To: Design
From: Engineering manager
Subject: Kick-off, folding survey quadcopter

An online brand that serves agronomists and inspection firms wants an enterprise quadcopter with a multispectral camera. Their users fly whole fields in a day, often alone and far from a workshop. A returned aircraft costs them a season's customer, so users must be able to change a battery, propeller or landing leg themselves. It is a premium product; reliability ranks before price. Plan for 15,000 a year.

Needs:
- Ready to fly with the camera: under 8 kg. Total payload: 2.7 kg, carried under the nose.
- 0.8 hours of hovering with the camera kit, which weighs 0.45 kg.
- Open, without propellers: within 900 mm wide, 750 mm long and 500 mm high. Folded, propellers on: within 700 × 500 mm in plan, for the shipping and carrying case.
- After a battery fault in flight, the aircraft must still land under control.
- It must know when an arm isn't locked.
- It must sense obstacles in all six directions, and take position and heading from satellites.
- The camera needs a clear view to 40 degrees either side of straight down, and 90 mm of ground clearance with its lens cover on.
- Rain and dust to IP55, from -20 to 50 °C.

Given interfaces: the camera's adapter takes a 30 mm spigot, 10 mm long, with two 3 mm pins at 0 and 200 degrees, and locks after a 45 degree twist. Its light sensor, 62 × 48 mm, must see the sky and is held by four M3 screws on 48 × 34 mm.

The maker is a plastics moulding and light-alloy die-casting shop with a machining cell. It can't make composite parts itself, and wiring and final assembly are done by hand.

# The design

**What the flight demands**

With the camera the aircraft weighs 6.92 kg; with 2.7 kg of payload, 6.47 + 2.7 = 9.17 kg, or 90 N.

- Hover with camera: 6.92 × 9.81 / 4 = 17 N a rotor at 2,800 rpm.
- Peak, 4,500 rpm: 17 × (4500/2800)² = 44 N a rotor, 1.95 times the heaviest weight in all.
- Hard landing, taken as 3 g on two skids: 9.17 × 9.81 × 3 / 2 = 135 N each.

**Big propellers in a limited box**

Endurance decides the layout. Ideal hovering power falls as the square root of disc area rises.

| Choice | Taken | Alternative, and why it loses |
|---|---|---|
| Propeller size | 533 mm | 457 mm needs 17% more power: 0.75 h if the aircraft comes out at 7.3 kg |
| Rotor side | under the arms | On top, blades would sweep where lamps and antennas want a clear sky |
| Rear fold | hinge leaning 25° | Upright hinges make front and rear arms cross in one plane |
| Arm lock | conical sleeve | A latch leaves play: 0.1 mm over the 18 mm hinge lug is 1.7 mm at the motor |
| Energy | two packs | With one pack, a battery fault leaves no power to land |

The motors stand 895 mm apart diagonally. Front and rear motors on one side are 588 mm apart. Canted 4° about their arms to help the aircraft turn, the rotors keep about 60 mm between blade tips. The price of four rotors is that a lost motor can't be flown home. So the flight controller must still be programmed to bring the aircraft down at once, spinning on the other rotors; two opposite ones then carry about 6.92 × 9.81 / 2 = 34 N each, of their 44 N. Their motors can't bear that for long, so whether they last to the ground, and the descent stays steady, is to be tested. At full payload it becomes 45 N, which is beyond them. That hazard stays open: it needs stronger motors or a parachute, and the buyer must be asked whether the manual may forbid such flights over people until then.

**Arms that fold past each other**

Rear arms fold forward first. The lean lifts their motors about 107 mm, and the front arms then fold back beneath them.

The arms are carbon tubes, 22 mm outside and 19.6 inside. At the knuckle's mouth the peak moment is 44 × 0.259 = 11.4 N m; over a section modulus of 387 mm³ that is 29 MPa. A 16 mm tube with the same wall would bend 2.8 times as much.

A tongue on the root and the knuckle form one 5° cone. The lock sleeve wedges over both, drawn on by a screw in a 10° ramp. Slid out 13 mm, it clears the tongue by 2 mm. At a friction of 0.15 a 10° ramp doesn't hold by itself, so the shallower cone and an O-ring must keep the sleeve from creeping. A magnet in the sleeve and a Hall switch in the root report the lock.

**Motors at full payload**

The rotors are direct-driven outrunners: no gearbox to wear. Hovering takes 620 W, so 155 W a rotor; at 293 rad/s that is 0.53 N m before losses. A 2.7 kg payload 135 mm ahead of centre raises each front rotor to about 26 N if the bare aircraft balances at its centre. That needs 0.53 × 26/17 = 0.8 N m, the motor's continuous rating. Peak thrust takes 1.37 N m before losses against 1.3 available, so it holds only if at least 5% of the input is lost as heat. The losses must be measured; if they are smaller, a stronger motor is needed.

Thrust passes through the lower 698 bearing into a shoulder of the motor base. The upper bearing floats on a 20 N wave spring.

**Batteries and their latch**

Each pack has twelve cells, 44.76 V and 6.6 Ah: 591 Wh together, or 0.95 h at 620 W. They slide in from the rear, either side of a central spine. One toggle bars both; turned a quarter, its hub leaves each pack 0.3 mm, no more than the play in the rails, so it can rub and must be made slimmer. Full payload draws roughly 946 W, or 21 A, so one pack's 40 A contacts and fuse can carry it.

**Legs that come off by hand**

Carbon struts splay 26° to feet 386 mm apart. A hard landing bends the strut at its socket by 135 × 0.114 = 15.4 N m, or 40 MPa. It also pulls each lower socket screw with about 310 N, so the brass inserts have flanges and go in from inside the frame's 4 mm wall. A winged collar releases each leg with a quarter turn.

**A calm camera**

Two four-armed brackets are parted by four bought silicone balls. The payload hangs from these, so they work in tension, and a 300 N wire loop beside each catches the payload if a ball pulls out. The port has the given spigot and pins; a sprung pin stops the adapter from untwisting.

**Pieces, materials and processes**

At 15,000 a year tools pay for themselves. Most moulded walls are drafted; castings are machined only at seats, holes and threads.

| Pieces | Material | Process and what it asks |
|---|---|---|
| Centre frame, belly, spine, sleeves, collars, tees, toggle | PA6-GF30 | injection moulded; slides for side openings |
| Nose, roof, masts, towers, antenna caps | ASA | injection moulded; slides for windows |
| Sensor tray | PC-ABS | injection moulded |
| Battery shells | PC V0 | moulded, welded round the cells |
| Blades, two hands | PA6-GF30 | moulded; pivots flared into hub plates |
| Hinge roots, knuckles, pods, caps, motor bases, bells, skid sockets, payload spiders | A380 | die-cast, machined where needed |
| Hub plates, light sensor bracket | 6061, 5052 | stamped flat |
| Shafts; bearing spacers, strut plugs, port | stainless 303; 6061 | turned |
| Port covers; foot caps | silicone; EPDM | pressed |
| Lenses | clear PC | moulded |

Tubes, motor windings and magnets, bearings, cells, dampers, fan, sensors and fasteners are bought.

**Air in, rain out**

A 40 mm fan cools the vision computer in the nose. Air enters through filtered roof slots and crosses a weir before it drops to the fan. A hose drains the intake. Cups under the exhaust slots drain into the battery bays. Foam tapes seal the roof and battery contacts.

**Wires through a moving joint**

Each tube carries a 16 AWG power pair, a twisted data pair and one coaxial cable, or two in the rear arms. They pass the hinge in an 18 mm bore, with slack for the fold, and are held at both ends. Every arm has a 20 A fuse.

**Assembly and repair**

Motors and arms are built on the bench, then screwed to the frame. The vision computer and the nose's cameras follow, then tray, legs, roof and belly, payload and propellers. Once the light sensor's lead is loosened, eight screws free the roof. The tray's own screws are then in the open, so once its links to the boards below are unplugged, it lifts off with its sensors and boards. A propeller is changed as one unit with four screws.

**Check against the brief**

- Open size: met; about 790 wide, 660 long and 438 high over the light sensor.
- Folded, propellers on: met; about 610 × 450 mm. The rear blades point forward past the nose and set the length.
- Mass: met by estimate. The sums here take 6.92 kg, but my piece-by-piece estimate is nearer 7.3 kg, still 0.7 under 8; to be weighed.
- Endurance: met by calculation, with little reserve; to be tested. At 7.3 kg, which draws 672 W, 2 × 6.6 × 44.76 = 591 Wh gives 0.88 h, so 0.8 h leaves 9% for landing, cold and ageing. If that is too little, the packs must grow. Cells of 5.88 Ah in the same size and weight would give about 0.78 h there, a miss. Pouch cells reach the 250 Wh/kg that 6.6 Ah takes; whether they also give the peak current in the cold is to be tested.
- Payload 2.7 kg: thrust suffices, but the front motors run at their continuous torque, perhaps slightly over it if the aircraft comes out at the heavier estimate, and the dampers have no load rating. Both are to be tested hot, and the dampers' maker must first rate them in tension, or others be chosen.
- Landing after a battery fault: one pack can carry the hovering current, but not full thrust; the switch-over is to be tested.
- Lock sensing: fitted on all four arms. The switch senses where the sleeve stands, not how tight it is, so a half-turned sleeve and creep under vibration are to be tested.
- Obstacles: sensors fitted; two cameras and a ranger face each of six ways. Their detection range is to be tested.
- Position and heading: two satellite antennas about 660 mm apart; accuracy to be tested.
- Camera view: met; the foot caps stay about 49° from straight down.
- Ground clearance: 111 mm before the dampers sag, and the wire loops stop that within the 21 mm to spare; met.
- Camera and light sensor interfaces: met; spigot, pins and twist are as given, and four M3 screws sit on 48 × 34 mm. But the sprung pin needs a 4 mm hole in the adapter, which the buyer must confirm.
- User repair: met; batteries and legs need no tools, propellers a hex key and fresh thread lock.
- IP55: to be tested. Hinges, pods and belly drain rather than seal, and rely on varnished boards; the varnish isn't in the model yet and must be specified.
- -20 to 50 °C: to be tested.
- Reliability: not shown; the lives of bearings, lock sleeves and hinge wires must be worked out.
- Cost: not costed.

design.py (build123d, millimetres) builds the pieces and their assembly, and ends with product, the parts list, where each made piece names the folder of its shop programs. Its other words: bodies: what moves as one, the first standing still; joins: how the copies of a body hold; joints: a tree, each at 0 in the pose drawn; stops: copies that meet at the end of a range; springs: their two ends; order: each copy with the way it comes from, and how far; show: about six seconds of the product at work; yearly: how many are made in a year; spec: the ratings, loads, sizes and flows of such a product; drives: what moves each axis; tools: tool points with their payload; balances: it walks, flies, swims or balances; harnesses: wires and cables with their ends, holds and runs, cut to length. Part 1 of 4:

FILE: design.py
"""Folding survey quadcopter, 895 mm across the motors, with a multispectral camera. The nose points to +x."""
import functools
import math

from build123d import *


# ---- Drafts, walls and screw holes
DRAFT, LOW_DRAFT, CAST_DRAFT, CORE_DRAFT = 1, 0.6, 1.5, 2
WALL, FRAME_WALL, RIB, FLOOR_R = 1.8, 2.5, 1.4, 0.8
M3_CLEAR, TAPPED_DEEP, PILOT, BOSS = 3.4, 8.5, 2.3, 6.2  # M3 and 2.9 tapping screws
SMALL_CLEAR, SMALL_PILOT, SMALL_BOSS = 2.6, 1.75, 5  # 2.2 tapping screws
SWITCH_HIGH, SWITCH_GAP, MEMBRANE = 2.5, 0.4, 0.6  # tactile switches and their rubber keys
BOARD, PIN_PRESS = 1.6, 0.02  # holes of dowel pins are reamed so much under size
RAMP, OVERRUN, TAKE_UP, WEDGED = 10, 30, 1, 0.02  # bayonets: slope, degrees and draw in hand past the locked place, and the cones' grip there

# ---- Arms: motor axis, heading, pin to motor, fold
ARM_Z, CANT = 269, 4
FRONT_MOTOR, FRONT_HEADING, FRONT_REACH, FRONT_FOLD = (290, 361), 60, 312, 114.9
REAR_MOTOR, REAR_HEADING, REAR_REACH, REAR_FOLD = (-296, 316), 125, 277, 125.4
REAR_LEAN = 25  # lifts the folded rear arm over the front one
TUBE_D, TUBE_BORE, TUBE_SEAT = 22, 19.6, 22.2

# ---- Arm hinge; x runs outward from the pin, y toward the pin
PIN_Y, PIN_D, PIN_LENGTH, LUG_R, LUG_HALF, LUG_FLAT = 17, 5, 30, 5.5, 9, 3
HINGE_BUSH_D, HINGE_BUSH_LENGTH, HINGE_FLANGE, HINGE_DISC = 7, 4, 1, 0.56  # a disc spring presses on each flange
LUG_STOCK = 0.4  # milled off each face of the lug, which sets the disc springs' squeeze
FORK_HALF, FORK_START, FORK_CORNER = LUG_HALF + HINGE_FLANGE + HINGE_DISC, 3, 5
STUB_END, STUB_HALF = -8, 20
SHANK_START, SHANK_END, SHANK_WIDE, SHANK_HIGH = -38, -6, 16.8, 14.5
ROOT_SCREWS = [(-30, -8.5), (-30, 8.5), (-19, 0)]
JOINT_X, JOINT_R, TONGUE_END, TONGUE_Y, CABLE_BORE = 6, 15, 19, -6, 18  # tongue and bore
TUBE_START, KNUCKLE_END = 22, 53
TUBE_KEY_X, TUBE_KEY_D, TUBE_KEY_LONG = 25, 2, 5  # a pin in a notch of the tube sets the motor's cant
SLEEVE_START, SLEEVE_END, SLEEVE_R, SLEEVE_PLAY, SLEEVE_TRAVEL, SLEEVE_RIBS = 8, 48, 18, 0.15, 13, 12
SLEEVE_BAND, SLEEVE_GRIP = 13, 18.8
WEDGE = 5  # degrees of the cone on tongue and knuckle
GUIDE_X, GUIDE_FLOOR, GUIDE_SLOT, SLEEVE_BOSS = 12, 12.9, 3.2, 21.2  # groove
FRICTION_X, FRICTION_BORE, CORD = 40, 26.5, 1.5
MAGNET_R, MAGNET_D, MAGNET_LONG = 18.4, 3, 6

# ---- Pod and motor; origin where tube and rotor axes meet, x outward, z up
MOTOR_R, BASE_TOP, BASE_FLOOR, BASE_RIM = 34, -29, -31.5, -34
MOTOR_SCREWS = [(x, y) for x in (-13, 13) for y in (-23, 23)]
CLAMP_SCREWS = [(x, y) for x in (-26, -13) for y in (-15, 15)]
POD_START, POD_HALF, POD_ROOM, POD_FOOT, TUBE_END, CLAMP_GAP = -34, 16, 12.4, 3.5, -7, 0.4
BUNG_X, BUNG_LONG, LOOM_D = -28, 5, 6.2
CAP_TOP, CAP_SEAT, PEG_X, PEG_D, MAST_SCREW_X, MAST_LUG = 14, 5, -20, 4, -3.5, 2.5
MAST_ROWS = [(BASE_TOP, 0.3, 33.5, 13.9), (21, 0.9, 31.5, 13.3), (35, 4, 30, 11), (87, 6.5, 26, 9)]  # z, x0, x1, half width
MAST_WALL, DOORWAY, LAMP_Z, LAMP_WIDE, LAMP_HIGH = 1.5, 12.1, -7, 13, 34
LAMP_DOMES, MAST_KEY, MAST_KEY_HIGH = (-4.5, 4.5), (8, 14), 4  # keys
DOME_X, DOME_SEAT, DOME_TOP, DOME_LIP_R, DOME_R, DOME_TOP_R = 18, 27, 67, 29, 26.5, 22
DOME_PLATE, DOME_SCREWS = 2, [(13.5, -19), (13.5, 19)]
HUB_D, HUB_END, BEARING_TOP, BEARING_D, BEARING_WIDE, BEARING_GAP = 24, -47, -32, 19, 6, 3  # 698 bearings
BEARING_SEAT, FLOATING_SEAT, PRELOAD = BEARING_D - 0.01, BEARING_D + 0.01, 0.8  # the lower bearing is pressed in; the upper one floats on a wave spring
LAND_TOP, LAND_END, LAND_R = BEARING_TOP - BEARING_WIDE - PRELOAD, HUB_END + BEARING_WIDE, 7.8  # the shoulder between the outer rings
STATOR_D, STATOR_TOP, STACK, SLOTS, POLES, AIR_GAP = 60, -37.5, 9, 24, 28, 0.4
YOKE_D, YOKE_BORE, YOKE_TOP, YOKE_END = 67, 64.4, -34.8, -50
BELL_FACE, BELL_RIM, BELL_BORE, BELL_SPIGOT = -54.5, -47.2, 60, YOKE_BORE - 0.06
SHAFT_D, SHAFT_STUB, SHAFT_PILOT, SHAFT_SHORT, SPACER_D, SPACER_BORE = 8, 10, 6, 0.6, 10.4, 8.1  # the journal ends short of its stack
SHAFT_FLANGE, FLANGE_SEAT, SHAFT_WASHER, BELL_SCREW_SEAT = 24, -50.5, 1, -52.5  # four screws hold the bell to the shaft's flange
PHASE_WINDOW = [(-29, -6, 2), (-23, -6, 2), (-23, 6, 2), (-29, 6, 2)]  # for the winding's leads
ESC_START, ESC_END, ESC_HALF, ESC_Z = -22, 27, 11.5, -28
ESC_SCREWS = [(x, k * y) for x, y in ((23.5, 7.5), (-24.5, 9.3)) for k in (-1, 1)]
ESC_WIDE, ESC_EAR, PAD_SQUEEZE = 12.2, (-26.9, 7), 0.25  # thermal pads are bought so much thicker than their gaps
BULK_X, BULK_Z, BULK_D, BULK_LONG, BULK_HOLES = -3, -19.6, 10, 16, [(-5.5, 10.9), (-0.5, 10.9)]  # the bridge's bulk capacitor lies across the board
AERIAL_X, AERIAL_FOOT, AERIAL_THICK, MAST_BOARD, TOWER_BOARD = 18, -23.5, 1, 106, 48  # upright lamp and antenna board
HEADER_X, HEADER_Z, HEADER_PINS = 21.5, -21, (-3, -1, 1, 3)

# ---- Propeller, 533 across
PIVOT_R, POST_R, HUB_PLATE, PIVOT_D, PIVOT_BORE, ROOT_D, ROOT_HIGH, BLADE_WASHER = 24, 9, 1.5, 8, 3.2, 17, 7, 0.5
BLADE_SPRING = 0.6  # working height of the wave spring under each blade
BUSH_HIGH = ROOT_HIGH + 2 * BLADE_WASHER + BLADE_SPRING
BLADE_Z = BELL_FACE - HUB_PLATE - BLADE_WASHER - ROOT_HIGH / 2
HUB_HOLES = [(x, 0) for x in (PIVOT_R, -PIVOT_R, POST_R, -POST_R)]
BELL_SCREWS = [(POST_R * math.cos(k * math.pi / 3), POST_R * math.sin(k * math.pi / 3)) for k in (1, 2, 4, 5)]
RIVET_D, RIVET_HOLE, RIVET_FLARE = 5, 5.1, 5.7  # both ends of each bush are flared into the plates
BLADE_FOLD, BLADE_BACK, BLADE_FORWARD = 85, 127, 131  # parked, and where it meets the hub
BLADE_ROWS = [  # from the pivot, leading edge, trailing edge, pitch angle, thickness, height of the leading edge
    (3, 7.7, -7.7, 0, 5.2, 0.2), (14, 8.3, -8.3, 4, 5.6, 0.7), (25, 15, -16, 13, 4.4, 2), (39, 20, -27, 19, 3.7, 3),
    (56, 21, -30, 20, 3.5, 3.5), (82, 21, -27, 19, 3.2, 3.5), (115, 20.5, -20, 16, 2.9, 3.5), (150, 19.5, -13.5, 13, 2.5, 3),
    (185, 18, -7.5, 11, 2.1, 2.5), (212, 16, -4, 9.5, 1.8, 2), (230, 11.5, -4, 9, 1.5, 1), (242.5, 4, -5, 8.5, 1.2, -0.5)]
BLADE_EDGE = 0.8
NECK_EDGE, NECK_END = 5.2, 48  # the neck's blunt edges taper away from the pivot

# ---- Centre frame and belly
FRAME_LOW, DECK, FRAME_HALF, FRAME_FRONT, FRAME_REAR = 252, 286, 67, 135, -124
BELLY_TOP, UNDER_DECK, SCREW_RECESS = FRAME_LOW + FRAME_WALL, DECK - FRAME_WALL, 0.8
SHAFT_X0, SHAFT_X1, SHAFT_HALF = 44, 64, 36  # cable way from the frame up through the nose
SHAFT_SEAL = 2  # width of the foam gasket round the cable way, in a rebate of the deck
SPINE_SCREWS, TRAY_SCREWS = [(x, 0) for x in (-108, -45, 22)], [(-108, 0), (-2, 0)]
PILLARS, PILLAR_LONG = [(74, -56), (74, 56)], 90  # tie the tray's front corners to the deck
FRAME_SEAMS, NOSE_BLEND = (-92, 36), ((7, 0), (3.4, 1.5), (1.7, 3.6), (1, 6))
NOSE_SCREWS = [(x, k * y) for x, y in ((52, 54), (106, 42)) for k in (-1, 1)]
BELLY_SCREWS = [(x, y) for x in (-31, 31) for y in (-56, 56)]
POWER_Z, POWER_SCREWS = 266, [(-10, -40), (-10, 40), (10, -40), (10, 40), (36, 0)]
TIE_X, TIE_Y, TIE_MOUNT, TIE_HIGH = 70.5, 35, 12.5, 3.4

# ---- Nose
NOSE_REAR, NOSE_TOP, NOSE_DRAFT, NOSE_FLOOR = 41.5, 399.5, 0.75, 2
NOSE_HALF = [(134.5, 30, 14), (96, 65, 14), (NOSE_REAR, 65, 4)]
SEAM_X0, SEAM_X1 = 71, 79
FRONT_EYE, PILOT_EYE, FRONT_RANGER_Z = (127, 51, 386), (135.5, 383), 360
KNOB_X, KNOB_Z, STUD = 92, 382, (125, 44.5, 323)
STACK_SCREWS = [(x, k * y) for x, y in ((71, 43), (119, 22)) for k in (-1, 1)]
RADIO_Z, STACK_GAP, CHIP_X, CHIP, CHIP_HIGH, SINK_GAP = 294, 15, 90, 17, 2, 3
CORE_Z = RADIO_Z + BOARD + STACK_GAP
SINK_Z, SINK_HIGH, SINK_BASE, FIN = CORE_Z + BOARD + SINK_GAP, 14, 3, 1.2
FAN, FAN_HIGH, FAN_BORE, FAN_HUB = 40, 10, 37.4, 21
FAN_SCREWS = [(x, y) for x in (-16, 16) for y in (-16, 16)]
DRAIN_IN, DRAIN_OUT, HOSE_D, HOSE_BORE, DRAIN_D = (116, 19), (128.5, 19), 7, 5, 3.6  # from the intake's gutter out under the nose

# ---- Spine, batteries and toggle
SPINE_REAR, SPINE_FRONT, SPINE_HALF = -118.5, 39.8, 6
TAIL_TAB, TAIL_TAB_HIGH, TAIL_SCREW = 2, 15, 11  # a tab of the deck and one of the tray are screwed to the spine's rear
PACK_Y, PACK_Z, PACK_REAR, PACK_FRONT, PACK_HALF, PACK_IN, PACK_OUT = 41, 332.5, -121, 38, 44, -34.5, 35.5
PACK_RIB, PACK_RIB_HIGH, RAIL, RAIL_HIGH = 2, 1.8, 2.4, 2.4
FIN_COUNT, FIN_PITCH, FIN_SPANS = 10, 6.9, ((-32, 10), (12.5, 31))
CELL_REAR, CELL_FRONT, CELL_HALF, CELL, CELLS, CELL_TAB_Y, CELL_TAB_Z = -115, 19, 38, 4.8, 12, 30, -21
FACE_FOAM, EDGE_FOAM, PACK_VENT = 13, 6, (32.3, -25)  # foam beds the cells and lets them swell by a tenth
BMS_X, GAUGE_Y, PLUG_WIDE, PLUG_HIGH, CONTACT_EARS = 27, 24, 26, 12, 17
CONTACT_BLADES, BLADE_FLOAT, PLUG_FLANGE = (-10, -4, 0, 4, 10), 0.5, 1.2  # the socket's flanges take the case's wall between them
CONTACT_WINDOW, CONTACT_BAND, CONTACT_FOAM = (40, 17, 1), 3.5, 4  # a foam frame seals each pack to the nose round its contacts
TOGGLE_HALF, TOGGLE_R, TOGGLE_NECK, TOGGLE_HIGH, TOGGLE_SHOULDER = 27, 6, 3.3, 14, 8
TOGGLE_TURN, TOGGLE_LUG, TOGGLE_DISC = 90, 46, 0.47  # degrees of a stop lug; fitted height of each of three disc springs
TOGGLE_SEAT, TOGGLE_SHIM = TOGGLE_SHOULDER - 3 * TOGGLE_DISC, 0.5
TOGGLE_POCKET, TOGGLE_CROWN, TOGGLE_LAND, PACK_GROOVE = [(TOGGLE_HALF - 2.5, 1.7, 1), (7.5, 3, 1)], 0.7, 0.6, 0.5  # rubber pads press the packs home, and click into their grooves

# ---- Tray and roof
TRAY_Z, TRAY_TOP, TRAY_FRONT = 379, 381, 122.8
GASKET, GASKET_GAP, TRAY_SEAL, TRAY_GAP = 1, 0.7, 1.5, 1  # foam tapes under the roof, and the gaps that they fill
ROOF_LOW, ROOF_EAVE, ROOF_EDGE, ROOF_TOP, ROOF_RING, SENSOR_Z = TRAY_Z + GASKET_GAP, 402, 405.5, 409.3, 0.6, 393
ROOF_HALF = [(136, 30.5, 14), (96.5, 67, 14), (-117, 67, 9), (-127, 40, 14)]
CROWN_HALF = [(121, 27, 6), (106, 36, 6), (-108, 36, 4), (-111, 28, 6)]
ROOF_SCREWS = [(x, k * y) for x, y in ((96, 54), (32, 59), (-31, 59), (-91, 59)) for k in (-1, 1)]
ROOF_SEAT = 399.5
EYE_D, EYE_LONG, EYE_HOLE, RANGER_PITCH, RANGER_D, RANGER_LONG, RANGER_HOLE = 14, 11, 12.5, 12, 13, 8, 10.5
EYE_FLAT = 6.3  # a flat on each camera sets its roll, and a shoulder behind it its depth
SIDE_EYE_X, SIDE_EYE_Y, REAR_EYE, REAR_RANGER_X, UP_EYE, DOWN_EYE_X = 60, 64.4, (-117.5, 51), -124.4, (-97, 27, 407), -88
BEACON_X, BUTTON_X, BEACON_D, BUTTON_D, ROOF_LAMP, ROOF_LAMP_D = -18, -61, 13, 13, (-101, 49), 8
BELLY_BEACON_X, BELLY_LAMP_X = 5, -16
COLLIMATOR_D, COLLIMATOR_HIGH = 9, 6  # aims each lamp at its lens
VENT_X0, VENT_X1, VENT_Y0, VENT_Y1, WELL_FLOOR = -76, -32, 39, 53, 404
INTAKE_X, INTAKE_LONG, INTAKE_HALF = 113, 10, 27
VENT_SPANS, CUP_TOP, BAFFLE = ((-73.5, -65), (-55, -34.5)), 399.4, 1.2  # rain from the exhaust slots falls into cups that drain into the battery bays
AIR_BOX, AIR_BOX_TOP, WEIR_X, WEIR_TOP = [(121.9, 27.2, 2), (118.2, 30.9, 2), (68, 30.9, 3)], 405.3, 103, 396  # leads the intake over a weir to the fan
COVER_HALF = [(-14, 38.5, 1.5), (34, 38.5, 1), (20, 56, 3), (-9, 56, 3)]
COVER_TAB, COVER_STEM, COVER_LIFT = (0, 10, 50, 60), (22, 42), 7  # a tab to pull, and a barbed stem on which the cover swings aside
USB = (-1, 47)
HUB_Z, HUB_SCREWS = 385, [(x, k * y) for x, y in ((-76, 13), (-16, 47)) for k in (-1, 1)]
FLIGHT_X, FLIGHT_SCREWS, GEL, CARRIER, CARRIER_POST = 26, [(x, y) for x in (-11.5, 11.5) for y in (-19, 19)], 4, 2, 4.5

# ---- Skids; z runs up the strut from the foot tube
SKID_Y, SKID_Z, SPLAY = 193, 12, 26
FOOT_D, FOOT_HALF, FOOT_CAP_D, FOOT_CAP_LONG, FOOT_CAP_END = 16, 161, 24, 22, 3
TEE_BORE, TEE_HALF, TEE_TOP, STRUT_START, STRUT_END = 16.2, 22, 37, 12, 284.2
RING_START, COLLAR_START, SOCKET_MOUTH, SOCKET_FLOOR, SOCKET_TOP = 227, 232, 260, 288, 293.5
COLLAR_R, WING_HALF, BAYONET_Z, BAYONET_FLOOR = 14.7, 25, 266, 12.6  # bayonet
COLLET, COLLET_SLIT, CUSHION, CUSHION_GAP = 4, (-8.6, -7.2), 3, 2  # the collar's cone is slit, and closes on the strut
PLUG_D, PLUG_BORE, PLUG_DEEP, KEY_D, KEY_WIDE, KEY_HIGH = 25, 16, 20, 14, 4, 2.8
FLANGE_Y, FLANGE_THICK, FLANGE_HALF, SOCKET_WINDOW = 65.6, 4, 30, 18.6
SOCKET_SCREWS = [(x, z) for x in (-24, 24) for z in (258, 278)]
SOCKET_WALL, INSERT_FLANGE = 4, 0.8  # flanged inserts, set from inside

# ---- Payload mount, camera and light sensor
PORT_X, SPIDER_SLOPE, SPIDER_THICK, DAMPER_GAP, DAMPER_D, DAMPER_NECK = 135, 40, 4.2, 22, 17, 7.5
BRACKET_FLAT, BRACKET_SEAT, PLATE_FLAT = 45, 90, 36
BRACKET_SCREWS = [(x, k * y) for x, y in ((-12, 28), (-36, 16)) for k in (-1, 1)]
PORT_D, PORT_HIGH, PORT_BORE, SPIGOT_D, SPIGOT_HIGH, PORT_SCREW_R = 42, 20, 22, 30, 10, 16.5
PORT_PINS, PORT_TWIST, ADAPTER_SCREW = (0, 200), 45, 140  # degrees; the pins are uneven, so that the camera fits one way only
LATCH_Y, LATCH_D, LATCH_LONG, LATCH_DEEP, LATCH_LIFT, LATCH_KNOB, LATCH_SLOT = 17.5, 4, 12, 2.5, 3, 8, 2.5  # sprung pin that drops into the adapter
LATCH_SPRING_D, LATCH_WIRE, LATCH_SPRING = 3.8, 0.4, PORT_HIGH + LATCH_DEEP - LATCH_LONG
ADAPTER_HIGH, CAMERA_TURN, CAMERA_LONG, CAMERA_WIDE = 27, 17, 100, 76
CAMERA_PLATE, CAMERA_CASE, CAMERA_FRONT, CAMERA_COVER = 3, 23, 9, 29
GROMMET_X, BRACKET_GATE = 108, -11
LIGHT_Z, LIGHT_PLATE, LIGHT_X, LIGHT_GAP, LIGHT_LONG, LIGHT_WIDE = 412.5, 1.5, 71, 8, 62, 48
LIGHT_FEET = [(x, y) for x in (47, 111) for y in (-41, 41)]
LIGHT_SCREWS = [(x, y) for x in (-24, 24) for y in (-17, 17)]


def sin(angle):
    return math.sin(math.radians(angle))


def cos(angle):
    return math.cos(math.radians(angle))


def tan(angle):
    return math.tan(math.radians(angle))


PLATE_SEAT = BRACKET_SEAT - DAMPER_GAP * sin(SPIDER_SLOPE)
DAMPER_TOP = FRAME_LOW - SPIDER_THICK - (BRACKET_SEAT - BRACKET_FLAT) * tan(SPIDER_SLOPE)
PLATE_Z = DAMPER_TOP - DAMPER_GAP * cos(SPIDER_SLOPE) + (PLATE_SEAT - PLATE_FLAT) * tan(SPIDER_SLOPE)
PORT_Z = PLATE_Z - SPIDER_THICK
ADD, CUT, KEEP = Mode.ADD, Mode.SUBTRACT, Mode.INTERSECT
FLIP = Rot(180, 0, 0)


def facing(origin, z_dir, x_dir=None):
    return Plane(origin=origin, x_dir=x_dir, z_dir=z_dir).location


def radial(angle, r, z):
    return facing((r * cos(angle), r * sin(angle), z), (cos(angle), sin(angle), 0), (0, 0, 1))


class Arm:
    """The frames of one arm. hand: 1 if its rotor turns anticlockwise seen from above; stopped, swung: how rotor and blades stand."""

    def __init__(self, name, front, side, hand, stopped, swung):
        self.name, self.front, self.side, self.hand, self.stopped, self.swung = name, front, side, hand, stopped, swung
        (x, y), heading, self.reach = (FRONT_MOTOR, FRONT_HEADING, FRONT_REACH) if front else (REAR_MOTOR, REAR_HEADING, REAR_REACH)
        self.fold = FRONT_FOLD if front else REAR_FOLD
        tip = Pos(x, side * y, ARM_Z) * Rot(0, 0, side * heading)
        self.stub = tip * Pos(-self.reach, 0, 0)
        self.root = self.stub * (FLIP if hand > 0 else Location())
        self.hinge = self.root * Rot(0 if front else -hand * REAR_LEAN, 0, 0)
        self.pod = tip * Rot(hand * CANT, 0, 0)
        self.rotor = self.pod * Rot(0, 0, stopped)
        self.blades = [self.rotor * Rot(0, 0, 180 * k) * Pos(PIVOT_R, 0, BLADE_Z) * Rot(0, 0, swung[k]) for k in (0, 1)]


ARMS = [Arm("front right", True, -1, 1, 35, (43, 9)), Arm("front left", True, 1, -1, 210, (4, 34)),
        Arm("rear left", False, 1, 1, 53, (-48, -41)), Arm("rear right", False, -1, -1, 30, (-8, 34))]
SIDES = {"left": Location(), "right": Rot(0, 0, 180)}
STRUT = Plane(Pos(0, SKID_Y, SKID_Z) * Rot(SPLAY, 0, 0))
SKIDS = [side * STRUT.location for side in SIDES.values()]
PACKS = [facing((0, k * PACK_Y, PACK_Z), (0, k, 0), (1, 0, 0)) for k in (1, -1)]
CONTACTS = [Pos(NOSE_REAR - (PACK_Z - DECK) * tan(NOSE_DRAFT), k * PACK_Y, PACK_Z) * Rot(0, -NOSE_DRAFT, 0) * Plane.YZ.location for k in (1, -1)]
DOME = Pos(DOME_X, 0, DOME_SEAT)
TOGGLE = facing((SPINE_REAR, 0, PACK_Z), (-1, 0, 0), (0, 1, 0))
TAIL_SCREWS = [(0, k * (PACK_Z - DECK - TAIL_SCREW)) for k in (1, -1)]
TRAY_EYES = [*[facing((x, k * SIDE_EYE_Y, SENSOR_Z), (0, k, 0), (-k, 0, 0)) for x in (SIDE_EYE_X, -SIDE_EYE_X) for k in (1, -1)],
             *[facing((REAR_EYE[0], k * REAR_EYE[1], SENSOR_Z), (-1, 0, 0), (0, -1, 0)) for k in (1, -1)]]
TRAY_RANGERS = [*[facing((0, k * SIDE_EYE_Y, SENSOR_Z), (0, k, 0), (1, 0, 0)) for k in (1, -1)], facing((REAR_RANGER_X, 0, SENSOR_Z), (-1, 0, 0), (0, 1, 0))]
UP_EYES = [Pos(UP_EYE[0], k * UP_EYE[1], UP_EYE[2]) for k in (1, -1)]
UP_RANGER = Pos(UP_EYE[0], 0, UP_EYE[2]) * Rot(0, 0, 90)
FRONT_EYES = [facing((FRONT_EYE[0], k * FRONT_EYE[1], FRONT_EYE[2]), (1, 0, 0), (0, 1, 0)) for k in (1, -1)]
FRONT_RANGER = facing((PILOT_EYE[0], 0, FRONT_RANGER_Z), (1, 0, 0), (0, 1, 0))
PILOT_CAMERA = facing((PILOT_EYE[0], 0, PILOT_EYE[1]), (1, 0, 0), (0, 1, 0))
DOWN_EYES = [Pos(DOWN_EYE_X, k * UP_EYE[1], BELLY_TOP) * FLIP for k in (1, -1)]
DOWN_RANGER = Pos(DOWN_EYE_X, 0, BELLY_TOP) * Rot(0, 0, 90) * FLIP
DAMPERS = [Pos(PORT_X, 0, DAMPER_TOP) * Rot(0, 0, 45 + 90 * k) * Pos(BRACKET_SEAT, 0, 0) * Rot(0, SPIDER_SLOPE, 0) for k in range(4)]
PORT = Pos(PORT_X, 0, PORT_Z)
PORT_SCREWS = [(PORT_SCREW_R * cos(a), PORT_SCREW_R * sin(a)) for a in (0, 120, 240)]
ADAPTER = PORT * Pos(0, 0, -PORT_HIGH)
LATCH = Pos(0, LATCH_Y, -PORT_HIGH - LATCH_DEEP)
CAMERA = ADAPTER * Pos(0, 0, -ADAPTER_HIGH) * Rot(0, 0, CAMERA_TURN)
LIGHT = Pos(LIGHT_X, 0, LIGHT_Z + LIGHT_PLATE + LIGHT_GAP)
ORIGIN = [(0, 0)]


# ---------------------------------------------------------------- sketches and features
# An outline is a list of corners (x, y) or (x, y, radius).

def rect(x0, x1, y0, y1, r=0):
    return [(x0, y0, r), (x1, y0, r), (x1, y1, r), (x0, y1, r)]


def centred(wide, high, r=0):
    return rect(-wide / 2, wide / 2, -high / 2, high / 2, r)


def flipped(corners, side=-1):
    return [(x, side * y, *r) for x, y, *r in corners][::side]


def both(half):
    return [*half, *flipped(half)]


def turn(corners, angle):
    return [(x * cos(angle) - y * sin(angle), x * sin(angle) + y * cos(angle), *r) for x, y, *r in corners]


def bends(corners):
    """Each corner with its radius, and the directions in and out."""
    points = [Vector(*c[:2]) for c in corners]
    for k, c in enumerate(corners):
        yield points[k], (*c, 0)[2], (points[k] - points[k - 1]).normalized(), (points[(k + 1) % len(points)] - points[k]).normalized()


def inset(corners, by):
    sense = math.copysign(1, sum(math.atan2(u.cross(v).Z, u.dot(v)) for _, _, u, v in bends(corners)))
    moved = []
    for p, r, u, v in bends(corners):
        q = p + Vector(0, 0, sense).cross(u + v) * (by / (1 + u.dot(v)))
        moved.append((q.X, q.Y, r and max(r - by * math.copysign(1, sense * u.cross(v).Z), 0.3)))
    return moved


def outline(corners, on=Plane.XY):
    ends, edges = [], []
    for p, r, u, v in bends(corners):
        half = u.get_angle(v) / 2
        ends.append((p - u * r * tan(half), p + v * r * tan(half)))
        if r:
            edges.append(Edge.make_three_point_arc(ends[-1][0], p + (v - u).normalized() * r * (1 / cos(half) - 1), ends[-1][1]))
    edges += [Edge.make_line(ends[k - 1][1], ends[k][0]) for k in range(len(ends)) if (ends[k - 1][1] - ends[k][0]).length > 1e-6]
    return on.location * Face(Wire(edges))


def stack(levels, on=Plane.XY, mode=ADD):
    """A ruled loft through (outline, height)."""
    loft([outline(corners, on.offset(z)) for corners, z in levels], ruled=True, mode=mode)


def pad(corners, z0, z1, draft=DRAFT, on=Plane.XY, mode=ADD):
    """An extrusion from z0 to z1 that narrows by the draft."""
    if draft:
        stack([(corners, z0), (inset(corners, abs(z1 - z0) * tan(draft)), z1)], on, mode)
    else:
        extrude(outline(corners, on.offset(z0)), z1 - z0, dir=on.z_dir, mode=mode)


def pocket(corners, z0, z1, draft=DRAFT, on=Plane.XY):
    pad(corners, z0, z1, draft, on, CUT)


def basin(corners, z0, z1, r, draft=DRAFT, on=Plane.XY):
    """A pocket whose floor, at z1, has a rounded edge."""
    with BuildPart(mode=Mode.PRIVATE) as room:
        pad(corners, z0, z1, draft, on)
        fillet(room.edges().group_by(Axis(on.origin, on.z_dir))[-1 if z1 > z0 else 0], r)
    add(room.part, mode=CUT)


def ridge(corners, half, draft=DRAFT, on=Plane.XY):
    """An extrusion to both sides of a parting plane, drafted both ways."""
    narrow = inset(corners, half * tan(draft))
    stack([(narrow, -half), (corners, 0), (narrow, half)], on)


def posts(spots, d, z0, z1, draft=DRAFT, on=Plane.XY, mode=ADD):
    """Round bosses, d across at z0."""
    high, foot = abs(z1 - z0), (Align.CENTER, Align.CENTER, Align.MIN)
    with Locations(*[on.location * Pos(x, y, z0) * (FLIP if z1 < z0 else Location()) for x, y in spots]):
        if draft:
            Cone(d / 2, d / 2 - high * tan(draft), high, align=foot, mode=mode)
        else:
            Cylinder(d / 2, high, align=foot, mode=mode)


def holes(spots, d, z0, z1, draft=0, on=Plane.XY):
    posts(spots, d, z0, z1, draft, on, CUT)


def turned(profile, on=Plane.XY, mode=ADD, start=0, arc=360):
    """A profile of (radius, height) revolved about the plane's normal."""
    revolve(outline(profile, Plane(on.location * Rot(0, 0, start) * Plane.XZ.location)), Axis(on.origin, on.z_dir), arc, mode=mode)


def bayonet(on, floor, z, z_end, entry, locked):
    """A groove for a 3 mm pin: along the axis from z_end at the angle entry, then round under a ramp, which has drawn the pin to z at the angle locked and runs on for wear."""
    half, low, seat, reach = GUIDE_SLOT / 2, z - 1.5 - TAKE_UP, z + 1.5 / cos(RAMP), floor + 5
    end, rise = locked + math.copysign(OVERRUN, locked - entry), reach * tan(RAMP)
    with BuildPart(mode=Mode.PRIVATE) as groove:
        turned(rect(floor, reach, low, z_end), on, start=min(entry, end), arc=abs(end - entry))
        pad([(-reach, low - 5), (reach, low - 5), (reach, seat + rise), (-reach, seat - rise)], -reach, reach, 0, Plane(on.location * Rot(0, 0, entry) * Plane.XZ.location), KEEP)
    add(groove.part, mode=CUT)
    pocket(turn(rect(floor - 0.1, reach, -half, half), entry), low, z_end + half, 0, on)


def ranger_outline(play=0):
    return centred(RANGER_PITCH + RANGER_D + play, RANGER_D + play, (RANGER_D + play) / 2)


def eye_body(at, z0, z1, play=0, draft=0, mode=CUT):
    """A vision camera's body with its flat, or the seat for it."""
    with BuildPart(mode=Mode.PRIVATE) as body:
        posts(ORIGIN, EYE_D + play, z0, z1, draft, Plane(at))
        pad(rect(-EYE_D, EYE_D, -EYE_FLAT - play / 2, EYE_D), z0, z1, draft, Plane(at), KEEP)
    add(body.part, mode=mode)


RANGER_LENSES = [(-RANGER_PITCH / 2, 0), (RANGER_PITCH / 2, 0)]


def root_screw_spots():
    return [tuple((arm.stub * Pos(x, y, 0)).position)[:2] for arm in ARMS for x, y in ROOT_SCREWS]


# ---------------------------------------------------------------- body

def frame_outline(end):
    """The frame in plan, with its four stubs reaching to the station end."""
    def edge(arm, across, **stop):
        p, u = (arm.stub * Pos(end, across, 0)).position, arm.stub.x_axis.direction
        if stop:
            p += u * ((stop["x"] - p.X) / u.X if "x" in stop else (stop["y"] - p.Y) / u.Y)
        return p.X, p.Y, 4 * bool(stop)
    front, rear = ARMS[1], ARMS[2]
    return both([edge(front, -STUB_HALF, x=FRAME_FRONT), edge(front, -STUB_HALF), edge(front, STUB_HALF), edge(front, STUB_HALF, y=FRAME_HALF),
                 edge(rear, -STUB_HALF, y=FRAME_HALF), edge(rear, -STUB_HALF), edge(rear, STUB_HALF), edge(rear, STUB_HALF, x=FRAME_REAR)])


def flange_back(x):
    return FLANGE_Y + abs(x) * tan(DRAFT)


def nose_blend():
    """The coves from the front stubs up to the nose."""
    high = NOSE_BLEND[-1][1]
    with BuildPart() as cove:
        stack([(inset(nose_outline(DECK + z), -out), DECK + z) for out, z in NOSE_BLEND])
        pad(both([(131, 75), (107, 75), (99, 60)]), DECK, DECK + high, 20, mode=KEEP)
        pocket(inset(both(NOSE_HALF), -0.15), DECK, DECK + high, -NOSE_DRAFT)
    return cove.part


def tail_tab(z, way):
    pad(rect(SPINE_REAR - TAIL_TAB, SPINE_REAR, -5.5, 5.5), z, z + way * TAIL_TAB_HIGH, LOW_DRAFT)
    pocket(rect(SPINE_REAR - TAIL_TAB - 1, SPINE_REAR + 1, -1.6, 1.6), z + way * (TAIL_SCREW - 1.7), z + way * TAIL_TAB_HIGH, -DRAFT)


CABLE_WAY = rect(SHAFT_X0, SHAFT_X1, -SHAFT_HALF, SHAFT_HALF, 4)


def make_centre_frame():
    shape = frame_outline(0)
    with BuildPart() as frame:
        pad(shape, FRAME_LOW, DECK)
        chamfer(frame.edges().group_by(Axis.Z)[-1], 1.4)
        basin(inset(shape, FRAME_WALL), FRAME_LOW, UNDER_DECK, FLOOR_R)
        for arm in ARMS:
            pocket(rect(STUB_END, 6, -STUB_HALF - 1, STUB_HALF + 1), FRAME_LOW - ARM_Z, DECK - ARM_Z, -LOW_DRAFT, Plane(arm.stub))
        for x in (-78, -36, 78):  # ribs under the deck
            pad(rect(x - 0.8, x + 0.8, 2 - FRAME_HALF, FRAME_HALF - 2), UNDER_DECK, UNDER_DECK - 2.5)
        for side in SIDES.values():
            plan, flank = Plane(side), Plane(side * Plane.XZ.location)
            pad(rect(-FLANGE_HALF - 2, FLANGE_HALF + 2, FLANGE_Y - SOCKET_WALL, FLANGE_Y + 0.6), UNDER_DECK, FRAME_LOW, LOW_DRAFT, plan)
            for x, y in BELLY_SCREWS[1::2]:  # webs that take a landing's moment into deck and belly
                pad(rect(x - 1.2, x + 1.2, y, FLANGE_Y - 0.2), UNDER_DECK, BELLY_TOP, LOW_DRAFT, plan)
            wide = FLANGE_HALF + 0.3
            pocket([(-wide, flange_back(wide)), (0, FLANGE_Y), (wide, flange_back(wide)), (wide, 75), (-wide, 75)], FRAME_LOW, DECK, 0, plan)
            pocket(rect(-SOCKET_WINDOW, SOCKET_WINDOW, FRAME_LOW - 8, DECK - 6, 3), -FRAME_HALF, 8 - FRAME_HALF, DRAFT, flank)
            holes(SOCKET_SCREWS, 4, -FRAME_HALF, 8 - FRAME_HALF, 0, flank)
        for x in FRAME_SEAMS:
            for side in (-1, 1):
                stack([(flipped([(x, y - 0.5), (x + 1, y + 0.5), (x - 1, y + 0.5)], side), z) for y, z in ((FRAME_HALF, FRAME_LOW), (FRAME_HALF - 0.6, DECK))], mode=CUT)
        add(nose_blend())
        tail_tab(DECK, 1)
        battery_rails(DECK, DECK + RAIL_HIGH)
        for spots, low in ((BELLY_SCREWS, BELLY_TOP), (POWER_SCREWS, POWER_Z + BOARD)):
            posts(spots, BOSS, low, UNDER_DECK, -LOW_DRAFT)
            holes(spots, PILOT, low, low + 10)
            holes(spots, 3.6, DECK + RAIL_HIGH, low + 11.5, LOW_DRAFT)
        holes([*root_screw_spots(), *SPINE_SCREWS, *NOSE_SCREWS, *PILLARS], M3_CLEAR, DECK, UNDER_DECK)
        holes([*root_screw_spots(), (CHIP_X, 0)], 6.4, DECK + RAIL_HIGH, DECK - SCREW_RECESS)  # the last clears the nose's gate
        pocket(CABLE_WAY, UNDER_DECK, DECK, 3)
        pocket(inset(CABLE_WAY, -SHAFT_SEAL), DECK - GASKET_GAP, DECK, -3)
    return frame.part


def battery_rails(z0, z1):
    for y in (k * PACK_Y + j * (PACK_RIB + 0.3 + RAIL / 2) for k in (-1, 1) for j in (-1, 1)):
        pad(rect(PACK_REAR + 6, PACK_FRONT - 2, y - RAIL / 2, y + RAIL / 2, 1.1), z0, z1)


def make_belly_cover():  # underside
    bracket = [(PORT_X + x, y) for x, y in BRACKET_SCREWS]
    with BuildPart() as belly:
        pad(inset(frame_outline(STUB_END + FRAME_WALL + 0.3), FRAME_WALL + 0.3), BELLY_TOP, FRAME_LOW)
        for side in (-1, 1):
            pocket(flipped(rect(-FLANGE_HALF - 2.5, FLANGE_HALF + 2.5, FLANGE_Y - SOCKET_WALL - 0.3, 70), side), FRAME_LOW, BELLY_TOP, 0)
            pocket(flipped(rect(-SOCKET_WINDOW, SOCKET_WINDOW, 54, 70, 5), side), FRAME_LOW, BELLY_TOP, 0)
            pad(flipped(rect(-98, 92, 48, 48 + RIB), side), BELLY_TOP, BELLY_TOP + 4)
        for x in (-50, 28, 75):
            pad(rect(x, x + RIB, -48.7, 48.7), BELLY_TOP, BELLY_TOP + 3)
        posts(bracket, BOSS + 0.4, BELLY_TOP, BELLY_TOP + 9)
        holes(bracket, PILOT, FRAME_LOW, FRAME_LOW + 10)
        for at in DOWN_EYES:
            posts(ORIGIN, EYE_D + 3.4, 0, -3, DRAFT, Plane(at))
            eye_body(at, 0, -3, 0.1)
            holes(ORIGIN, EYE_HOLE, 0, FRAME_WALL, -10, Plane(at))
        pad(ranger_outline(3.4), 0, -3, 0, Plane(DOWN_RANGER))
        pocket(ranger_outline(0.2), 0, -3, 0, Plane(DOWN_RANGER))
        holes(RANGER_LENSES, RANGER_HOLE, 0, FRAME_WALL, 0, Plane(DOWN_RANGER))
        holes([*root_screw_spots(), *BELLY_SCREWS], M3_CLEAR, FRAME_LOW, BELLY_TOP)
        holes([*root_screw_spots(), (PORT_X + BRACKET_GATE, 0)], 6.4, FRAME_LOW, FRAME_LOW + SCREW_RECESS)  # the last clears the bracket's gate
        for x, d in ((BELLY_BEACON_X, BEACON_D + 0.2), (BELLY_LAMP_X, ROOF_LAMP_D + 0.2), (GROMMET_X, 12)):
            holes([(x, 0)], d, FRAME_LOW, BELLY_TOP)
    return belly.part


NOSE_RIM = [(0, TRAY_Z), (SEAM_X0, TRAY_Z, 3), (SEAM_X1, NOSE_TOP)]
NOSE_SEAM, NOSE_SIDE = [*NOSE_RIM, (SEAM_X1, NOSE_TOP + 0.5), (0, NOSE_TOP + 0.5)], [*NOSE_RIM, (200, NOSE_TOP), (200, DECK), (0, DECK)]


def nose_outline(z):
    return inset(both(NOSE_HALF), -(z - DECK) * tan(NOSE_DRAFT))


def hose_spigot(at, z0, z1):
    posts([at], HOSE_BORE + 0.6, z0, z1)
    holes([at], DRAIN_D, z0, z1, LOW_DRAFT)


def make_nose_shell():
    floor = DECK + NOSE_FLOOR
    with BuildPart() as nose:
        pad(both(NOSE_HALF), DECK, NOSE_TOP, -NOSE_DRAFT)
        for at in FRONT_EYES:
            turned([(0, 0), (9.8, 0, 1.5), (11.6, -14, 20), (12, -30), (0, -30)], Plane(at))
        posts([(k * STUD[1], STUD[2]) for k in (-1, 1)], 7, STUD[0], STUD[0] - 14, -4, Plane.YZ)
        for side in (-1, 1):
            pad(rect(KNOB_X - 10, KNOB_X + 10, KNOB_Z - 3.3, KNOB_Z + 3.3, 3), side * 58, side * 69, 3, Plane.XZ)
        basin(inset(nose_outline(NOSE_TOP), WALL), NOSE_TOP, floor, FLOOR_R, NOSE_DRAFT)
        pocket(NOSE_SEAM, -80, 80, 0, Plane.XZ)
        for at in FRONT_EYES:
            eye_body(at, 0, -EYE_LONG, 0.3, LOW_DRAFT)
            holes(ORIGIN, EYE_D - 2.4, -EYE_LONG, -28, LOW_DRAFT, Plane(at))
        holes([(k * STUD[1], STUD[2]) for k in (-1, 1)], 3, STUD[0], STUD[0] - 6, 0, Plane.YZ)
        holes(ORIGIN, 16.2, 2, -4, 0, Plane(PILOT_CAMERA))
        pocket(ranger_outline(0.2), 2, -4, 0, Plane(FRONT_RANGER))
        for at in CONTACTS:
            pocket(centred(PLUG_WIDE + 0.6, PLUG_HIGH + 0.6, 1), -1, WALL + 1, 2, Plane(at))
            holes([(-CONTACT_EARS, 0), (CONTACT_EARS, 0)], M3_CLEAR + 0.2, -1, WALL + 1, 2, Plane(at))
        pocket(rect(SHAFT_X0 + 1, SHAFT_X1, -SHAFT_HALF, SHAFT_HALF, 4), floor, DECK, 3)
        posts(NOSE_SCREWS, BOSS + 0.4, floor, RADIO_Z - 0.5)
        posts(STACK_SCREWS, BOSS + 0.2, floor, RADIO_Z)
        holes([*NOSE_SCREWS, *STACK_SCREWS], PILOT, RADIO_Z, DECK)
        posts(PILLARS, 8, floor, TRAY_Z - PILLAR_LONG)
        holes(PILLARS, M3_CLEAR, DECK, TRAY_Z - PILLAR_LONG)
        hose_spigot(DRAIN_OUT, DECK, floor + 6)
        pocket(rect(DRAIN_OUT[0] - 2.2, FRAME_FRONT + 3, DRAIN_OUT[1] - 2.2, DRAIN_OUT[1] + 2.2, 2), DECK, DECK + 1, 5)
    return nose.part


def make_spine():  # between the batteries
    bays = [(SPINE_REAR + 2.5, -78), (-76, -14), (-12, SPINE_FRONT - 2.5)]
    with BuildPart() as spine:
        pad(both([(SPINE_FRONT - 0.2, SPINE_HALF), (SPINE_REAR, SPINE_HALF)]) + [(SPINE_FRONT, 0)], DECK, TRAY_Z, 0)
        for side in (-1, 1):
            for x0, x1 in bays:
                for z0, z1 in ((DECK + 2.5, PACK_Z - 1), (PACK_Z + 1, TRAY_Z - 2.5)):
                    basin(rect(x0, x1, z0, z1, 2), side * SPINE_HALF, side * 0.9, FLOOR_R, DRAFT, Plane.XZ)
        for spots, z, way in ((SPINE_SCREWS, DECK, 1), (TRAY_SCREWS, TRAY_Z, -1)):
            for x, _ in spots:
                turned([(0, z), (3.3, z), (3.3, z + way * 12), (0, z + way * 14)], Plane(Pos(x, 0, 0)))
            turned([(0, -1), (3.1, -1), (3.1, -9), (0, -10)], Plane(Pos(SPINE_REAR, 0, z + way * TAIL_SCREW) * Rot(0, -90, 0)))
            holes(spots, PILOT, z, z + way * 10)
        holes(TAIL_SCREWS, PILOT, 0, -8.3, 0, Plane(TOGGLE))
        turned([(0, 0), (4.4, 0), (4.4, -10), (0, -12)], Plane(TOGGLE))
        holes(ORIGIN, 4, 0, -8.5, 0, Plane(TOGGLE))
        for angle in (90, 270):  # stop lugs of the toggle
            turned(rect(3.8, 5.9, 0, TOGGLE_NECK - 0.4), Plane(TOGGLE), start=angle - TOGGLE_LUG / 2, arc=TOGGLE_LUG)
    return spine.part


def make_battery_toggle():
    bar = both([(TOGGLE_HALF, 3.6, 3), (0, TOGGLE_R - 0.4, 20), (-TOGGLE_HALF, 3.6, 3)])
    with BuildPart() as toggle:
        pad(bar, TOGGLE_NECK, TOGGLE_HIGH - 2, 3)
        turned([(0, 0), (TOGGLE_R, 0), (TOGGLE_R + 0.2, TOGGLE_NECK), (TOGGLE_R, TOGGLE_HIGH), (0, TOGGLE_HIGH)])
        for side in (0, 180):
            pocket(turn(both(TOGGLE_POCKET), side), TOGGLE_NECK, TOGGLE_HIGH - 4, 3)
            turned(rect(3.6, 8, 0, TOGGLE_NECK), mode=CUT, start=side - TOGGLE_LUG / 2, arc=TOGGLE_TURN + TOGGLE_LUG)  # a stop lug's way
        holes(ORIGIN, 4.2, 0, TOGGLE_HIGH)
        holes(ORIGIN, 8.8, TOGGLE_HIGH, TOGGLE_SEAT - TOGGLE_SHIM, DRAFT)
    return toggle.part


def make_toggle_pad():  # guided in the pocket's mouth; behind that it tapers to its bonded foot, and has room to bulge
    crown = both([(x + way, 0.9, 0.5) for (x, *_), way in zip(TOGGLE_POCKET, (-1.5, 1.5))])
    with BuildPart() as rubber:
        stack([(crown, TOGGLE_CROWN), (both(TOGGLE_POCKET), TOGGLE_NECK), (inset(both(TOGGLE_POCKET), TOGGLE_LAND * tan(3)), TOGGLE_NECK + TOGGLE_LAND), (crown, TOGGLE_HIGH - 4)])
    return rubber.part


def pack_outline(z=0):
    return inset(rect(PACK_REAR, PACK_FRONT, -PACK_HALF, PACK_HALF, 4), abs(z) * tan(DRAFT))


def pack_seam(way):
    """Half of each guide rib, of the cells' stops, of the rear groove, and of the openings for the socket and the gauge key."""
    stack([(both([(PACK_REAR + z * tan(DRAFT) + deep, half) for deep, half in ((PACK_GROOVE, 1), (-PACK_GROOVE, 2.4))]), way * z) for z in (0, PACK_OUT)], mode=CUT)
    for side in (-1, 1):
        stack([(flipped(inset(rect(CELL_FRONT, CELL_FRONT + 2, CELL_HALF - 3.6, y), (PACK_OUT - z) * tan(LOW_DRAFT)), side), way * z)
               for y, z in ((PACK_HALF - 1, 5), (PACK_HALF - 1, 27), (PACK_HALF - (7 if way > 0 else 1.2), PACK_OUT - (1.5 if way > 0 else 2.5)))])
        pad(flipped([(PACK_REAR + 5, PACK_HALF - 1), (PACK_FRONT - 4, PACK_HALF - 1), (PACK_FRONT - 10, PACK_HALF + PACK_RIB_HIGH), (PACK_REAR + 5, PACK_HALF + PACK_RIB_HIGH)], side), 0, way * PACK_RIB)
    for y, wide, deep in ((0, PLUG_HIGH + 0.8, PLUG_WIDE / 2 + 0.2), (GAUGE_Y, 20.4, 3.2)):
        pocket(rect(PACK_FRONT - 4, PACK_FRONT + 2, y - wide / 2, y + wide / 2), -way * 2, way * deep)

def make_battery_inner_shell():
    with BuildPart() as shell:
        pad(pack_outline(), 0, PACK_IN)
        chamfer(shell.edges().group_by(Axis.Z)[0], 1)
        basin(inset(pack_outline(), WALL), 0, PACK_IN + WALL, FLOOR_R)
        pad(inset(pack_outline(), WALL / 2), 0, 1.5, 0)  # tongue of the weld
        pocket(inset(pack_outline(), WALL), 0, 1.5, 0)
        pocket(rect(PACK_REAR, PACK_REAR + 2 * WALL, -3.2, 3.2), 0, 1.5, 0)
        for side in (-1, 1):  # card guides of the management board
            for x in (BMS_X - 0.05 - WALL, BMS_X + BOARD + 0.05):
                pad(flipped(rect(x, x + WALL, PACK_HALF - 5.5, PACK_HALF - 1.2), side), PACK_IN + WALL, -20, LOW_DRAFT)
        holes([PACK_VENT], 3, PACK_IN, PACK_IN + WALL)  # breathes through a membrane, which bursts if a cell vents
        pack_seam(-1)
    return shell.part


def make_battery_outer_shell():
    shoulder = PACK_OUT - 8
    flank = rect(PACK_REAR + 11, PACK_FRONT - 4, 7 - PACK_HALF, PACK_HALF - 7, 3)
    panel = [(rect(PACK_REAR + 11.5, -35, 7.5 - PACK_HALF, PACK_HALF - 7.5, 2.5), PACK_OUT), (rect(PACK_REAR + 13, -50, 8.5 - PACK_HALF, PACK_HALF - 8.5, 2), PACK_OUT + 1.2)]
    with BuildPart() as shell:
        stack([(pack_outline(), 0), (pack_outline(shoulder), shoulder), (flank, PACK_OUT)])
        stack(panel)
        with BuildSketch(Plane.XY.offset(PACK_OUT)):
            for x0, x1 in FIN_SPANS:
                with Locations(((x0 + x1) / 2, 0)), GridLocations(0, FIN_PITCH, 1, FIN_COUNT):
                    Rectangle(x1 - x0, 3)
        extrude(amount=2, taper=15)
        stack([(inset(pack_outline(), WALL), 0), (inset(pack_outline(shoulder), WALL), shoulder - 0.8), (inset(flank, 0.9), PACK_OUT - WALL)], mode=CUT)
        stack([(inset(shape, 0.8), z - WALL) for shape, z in panel], mode=CUT)
        pocket(inset(pack_outline(), WALL / 2), 0, 1.5, 0)
        pad(rect(PACK_REAR + WALL / 2, PACK_REAR + WALL, -3, 3), 0, 1.5, 0)
        pack_seam(1)
    return shell.part


def make_gauge_key():  # translucent: the charge lamps shine through it
    with BuildPart() as key:
        pad(centred(29, 15, 3), 0, -1, 0)
        pocket(centred(26, 12, 2), 0, MEMBRANE - 1, 0)
        pad(centred(20, 6, 1), MEMBRANE - 1, WALL, 0)
        posts(ORIGIN, 4, -1, BMS_X + BOARD + SWITCH_HIGH + SWITCH_GAP + WALL - PACK_FRONT)
    return key.part


def cradle(at, stations, wide):
    """Ribs on the tray's floor under a sensor that looks out level."""
    plan = Plane(at.position, at.z_axis.direction, (0, 0, 1))
    for x in stations:
        pad(rect(x - 0.9, x + 0.9, -wide / 2, wide / 2), TRAY_TOP - SENSOR_Z, -3.5, DRAFT, plan)


VENT_SLOTS = [flipped(rect(x0, x1, VENT_Y0 + 3, VENT_Y1 - 3, 1), side) for x0, x1 in VENT_SPANS for side in (-1, 1)]


def fence(corners, z0, z1):
    """A closed wall inside an outline, with its free edge at z0."""
    with BuildPart() as wall:
        pad(corners, z0, z1, -LOW_DRAFT)
        pocket(inset(corners, BAFFLE), z0, z1, LOW_DRAFT)
    return wall.part


def make_sensor_tray():
    with BuildPart() as tray:
        pad(inset(both(ROOF_HALF), WALL + TRAY_GAP), TRAY_Z, TRAY_TOP, 0)
        pocket(both([(150, 70), (101, 70), (101, 40), (119, 31.8), (TRAY_FRONT, 28)]), TRAY_Z, TRAY_TOP, 0)
        battery_rails(TRAY_Z, TRAY_Z - RAIL_HIGH + 0.2)
        tail_tab(TRAY_Z, -1)
        duct_end = SINK_Z + SINK_HIGH + FAN_HIGH + 0.4
        posts([(CHIP_X, 0)], FAN_BORE + 1.8, duct_end, TRAY_Z, -LOW_DRAFT)
        holes([(CHIP_X, 0)], FAN_BORE - 0.6, duct_end, TRAY_Z, LOW_DRAFT)
        pocket(both([(WEIR_X - 0.5, 17.4, 12), (CHIP_X - 17.4, 17.4, 17)]), TRAY_TOP, TRAY_Z, 3)
        add(fence(both(AIR_BOX), AIR_BOX_TOP, TRAY_TOP))
        pad(rect(WEIR_X, WEIR_X + BAFFLE, 0.6 - AIR_BOX[-1][1], AIR_BOX[-1][1] - 0.6), WEIR_TOP, TRAY_TOP, -LOW_DRAFT)
        hose_spigot(DRAIN_IN, TRAY_TOP, TRAY_Z - 6)
        for slot in VENT_SLOTS:
            add(fence(inset(slot, -1.5 - BAFFLE), CUP_TOP, TRAY_TOP))
        holes([(x1 - 1.5, k * (VENT_Y1 - 4.5)) for _, x1 in VENT_SPANS for k in (-1, 1)], 5, TRAY_TOP, TRAY_Z)
        pocket(rect(SHAFT_X0 + 3, SHAFT_X1, -SHAFT_HALF, SHAFT_HALF, 4), TRAY_TOP, TRAY_Z, 3)
        for at in TRAY_EYES:
            cradle(at, (-3, -EYE_LONG), EYE_D)
            eye_body(at, 0, -EYE_LONG, 0.1)
        for at in TRAY_RANGERS:
            cradle(at, (-2.2, -6.5), RANGER_PITCH + RANGER_D + 1)
            pocket(ranger_outline(0.1), 0, -RANGER_LONG, 0, Plane(at))
        for at in UP_EYES:
            posts(ORIGIN, EYE_D + 2.2, 2 - EYE_LONG, TRAY_TOP - UP_EYE[2], -LOW_DRAFT, Plane(at))
            eye_body(at, 0, -EYE_LONG, 0.1)
            holes(ORIGIN, EYE_D - 2, -EYE_LONG, TRAY_TOP - UP_EYE[2], LOW_DRAFT, Plane(at))
        posts(ORIGIN, 11, TRAY_TOP - UP_EYE[2], -RANGER_LONG, DRAFT, Plane(UP_RANGER))
        holes(ORIGIN, 7.6, -RANGER_LONG, TRAY_TOP - UP_EYE[2], DRAFT, Plane(UP_RANGER))
        posts(ROOF_SCREWS, SMALL_BOSS, ROOF_SEAT, TRAY_TOP, -DRAFT)
        holes(ROOF_SCREWS, SMALL_PILOT, ROOF_SEAT, ROOF_SEAT - 6.5)
        holes(ROOF_SCREWS, 2.8, TRAY_Z, ROOF_SEAT - 8, DRAFT)
        posts(HUB_SCREWS, SMALL_BOSS, HUB_Z, TRAY_TOP, -DRAFT)
        holes(HUB_SCREWS, SMALL_PILOT, HUB_Z, TRAY_Z - RAIL_HIGH)
        holes([*TRAY_SCREWS, *PILLARS], M3_CLEAR, TRAY_TOP, TRAY_Z)
    return tray.part


def roof_levels(wall=0):
    """The roof's skin, or the room under it."""
    skirt = inset(both(ROOF_HALF), wall)
    return [(skirt, ROOF_LOW), (inset(skirt, 0.4), ROOF_EAVE - 0.6 * wall), (inset(skirt, 6 - 0.8 * wall), ROOF_EDGE - wall), (both(CROWN_HALF), ROOF_TOP - wall)]


ROOF_LAMPS = [(ROOF_LAMP[0], k * ROOF_LAMP[1]) for k in (1, -1)]
ROOF_SEAM = inset(NOSE_SIDE, -GASKET_GAP)
ROOF_WELLS = [flipped(shape, side) for shape in (rect(VENT_X0, VENT_X1, VENT_Y0, VENT_Y1, 2), COVER_HALF) for side in (-1, 1)]


def roof_room(wall=WALL):
    with BuildPart() as room:
        stack(roof_levels(wall))
        for shape in ROOF_WELLS:
            pocket(inset(shape, -1.4), WELL_FLOOR - 1.4, ROOF_TOP, -DRAFT)
        holes(ROOF_SCREWS, 7.4, ROOF_SEAT, ROOF_TOP, -DRAFT)
        holes(LIGHT_FEET, BOSS, LIGHT_Z - 10.5, ROOF_TOP, -DRAFT)
        holes(ROOF_LAMPS, ROOF_LAMP_D + 6, WELL_FLOOR - 1.4, ROOF_TOP, -DRAFT)
        for slot in VENT_SLOTS:  # drip lips
            pocket(inset(slot, -0.9), WELL_FLOOR - 2.4, WELL_FLOOR, 0)
        add(fence(inset(both(AIR_BOX), -0.3 - BAFFLE), AIR_BOX_TOP - 3, ROOF_TOP), mode=CUT)  # laps the air box
    return room.part


def make_roof():
    with BuildPart() as roof:
        stack(roof_levels())
        with BuildSketch(Plane.XY.offset(ROOF_TOP)):
            with Locations((12, 0)), GridLocations(0, 6.6, 1, 10):
                Rectangle(184, 3.2)
            with Locations((BEACON_X, 0), (BUTTON_X, 0)):
                Circle(13, mode=CUT)
        extrude(amount=0.8)
        posts(LIGHT_FEET, BOSS + 0.8, LIGHT_Z, ROOF_EDGE - 1, -DRAFT)
        posts([(BEACON_X, 0), (BUTTON_X, 0)], 20, ROOF_TOP, ROOF_TOP + ROOF_RING, 45)
        posts([(UP_EYE[0], k * UP_EYE[1]) for k in (-1, 1)], 21.5, ROOF_TOP - ROOF_RING, ROOF_TOP + ROOF_RING, 35)
        for at in TRAY_EYES[:4]:
            posts(ORIGIN, 16.6, 1.8, 3.4, 25, Plane(at))
        for at in TRAY_RANGERS:
            pad(ranger_outline(2), 1.8, 2.9, 0, Plane(at))
        for at in TRAY_EYES[4:]:
            posts(ORIGIN, EYE_HOLE + 3, 7, 0, -5, Plane(at))
        add(roof_room(), mode=CUT)
        pocket(ROOF_SEAM, -80, 80, 0, Plane.XZ)
        for at in TRAY_EYES:
            holes(ORIGIN, EYE_HOLE, -0.2, 10, -2, Plane(at))
        for at in TRAY_RANGERS:
            holes(RANGER_LENSES, RANGER_HOLE, 0, 4, -DRAFT, Plane(at))
        for at in UP_EYES:
            holes(ORIGIN, EYE_HOLE, 0, 4, -35, Plane(at))
        holes(RANGER_LENSES, RANGER_HOLE, 0, 4, 0, Plane(UP_RANGER))
        pocket(centred(2 * RANGER_PITCH + 5, RANGER_D + 3, 3), ROOF_TOP - UP_EYE[2] - 0.4, 4, -30, Plane(UP_RANGER))
        for slot in VENT_SLOTS:
            pocket(slot, WELL_FLOOR, WELL_FLOOR - 3, 0)
        holes([(COVER_STEM[0], k * COVER_STEM[1]) for k in (-1, 1)], 2.6, WELL_FLOOR, WELL_FLOOR - 2)
        for shape in ROOF_WELLS:
            pocket(shape, WELL_FLOOR, ROOF_TOP + 1, -DRAFT)
        for side in (-1, 1):
            pocket(flipped(rect(INTAKE_X - INTAKE_LONG / 2, INTAKE_X + INTAKE_LONG / 2, 2, INTAKE_HALF, 1.5), side), ROOF_TOP + 1, ROOF_EDGE)
            pocket(flipped(rect(USB[0] - 7, USB[0] + 7, USB[1] - 4, USB[1] + 4, 2), side), WELL_FLOOR, WELL_FLOOR - 2, 0)  # takes a USB-C plug's 12.35 x 6.5 grip
        holes(ROOF_SCREWS, 4.8, ROOF_SEAT + 1.8, ROOF_TOP, -DRAFT)
        holes(ROOF_SCREWS, SMALL_CLEAR, ROOF_SEAT, ROOF_TOP)
        holes(LIGHT_FEET, PILOT, LIGHT_Z, LIGHT_Z - 9.2)
        holes(ROOF_LAMPS, ROOF_LAMP_D + 3.2, WELL_FLOOR + 0.5, ROOF_TOP, -DRAFT)
        holes(ROOF_LAMPS, ROOF_LAMP_D + 0.2, ROOF_EAVE, ROOF_TOP)
        holes([(BEACON_X, 0), (BUTTON_X, 0)], BEACON_D + 0.2, ROOF_EDGE, ROOF_TOP + ROOF_RING)
    return roof.part
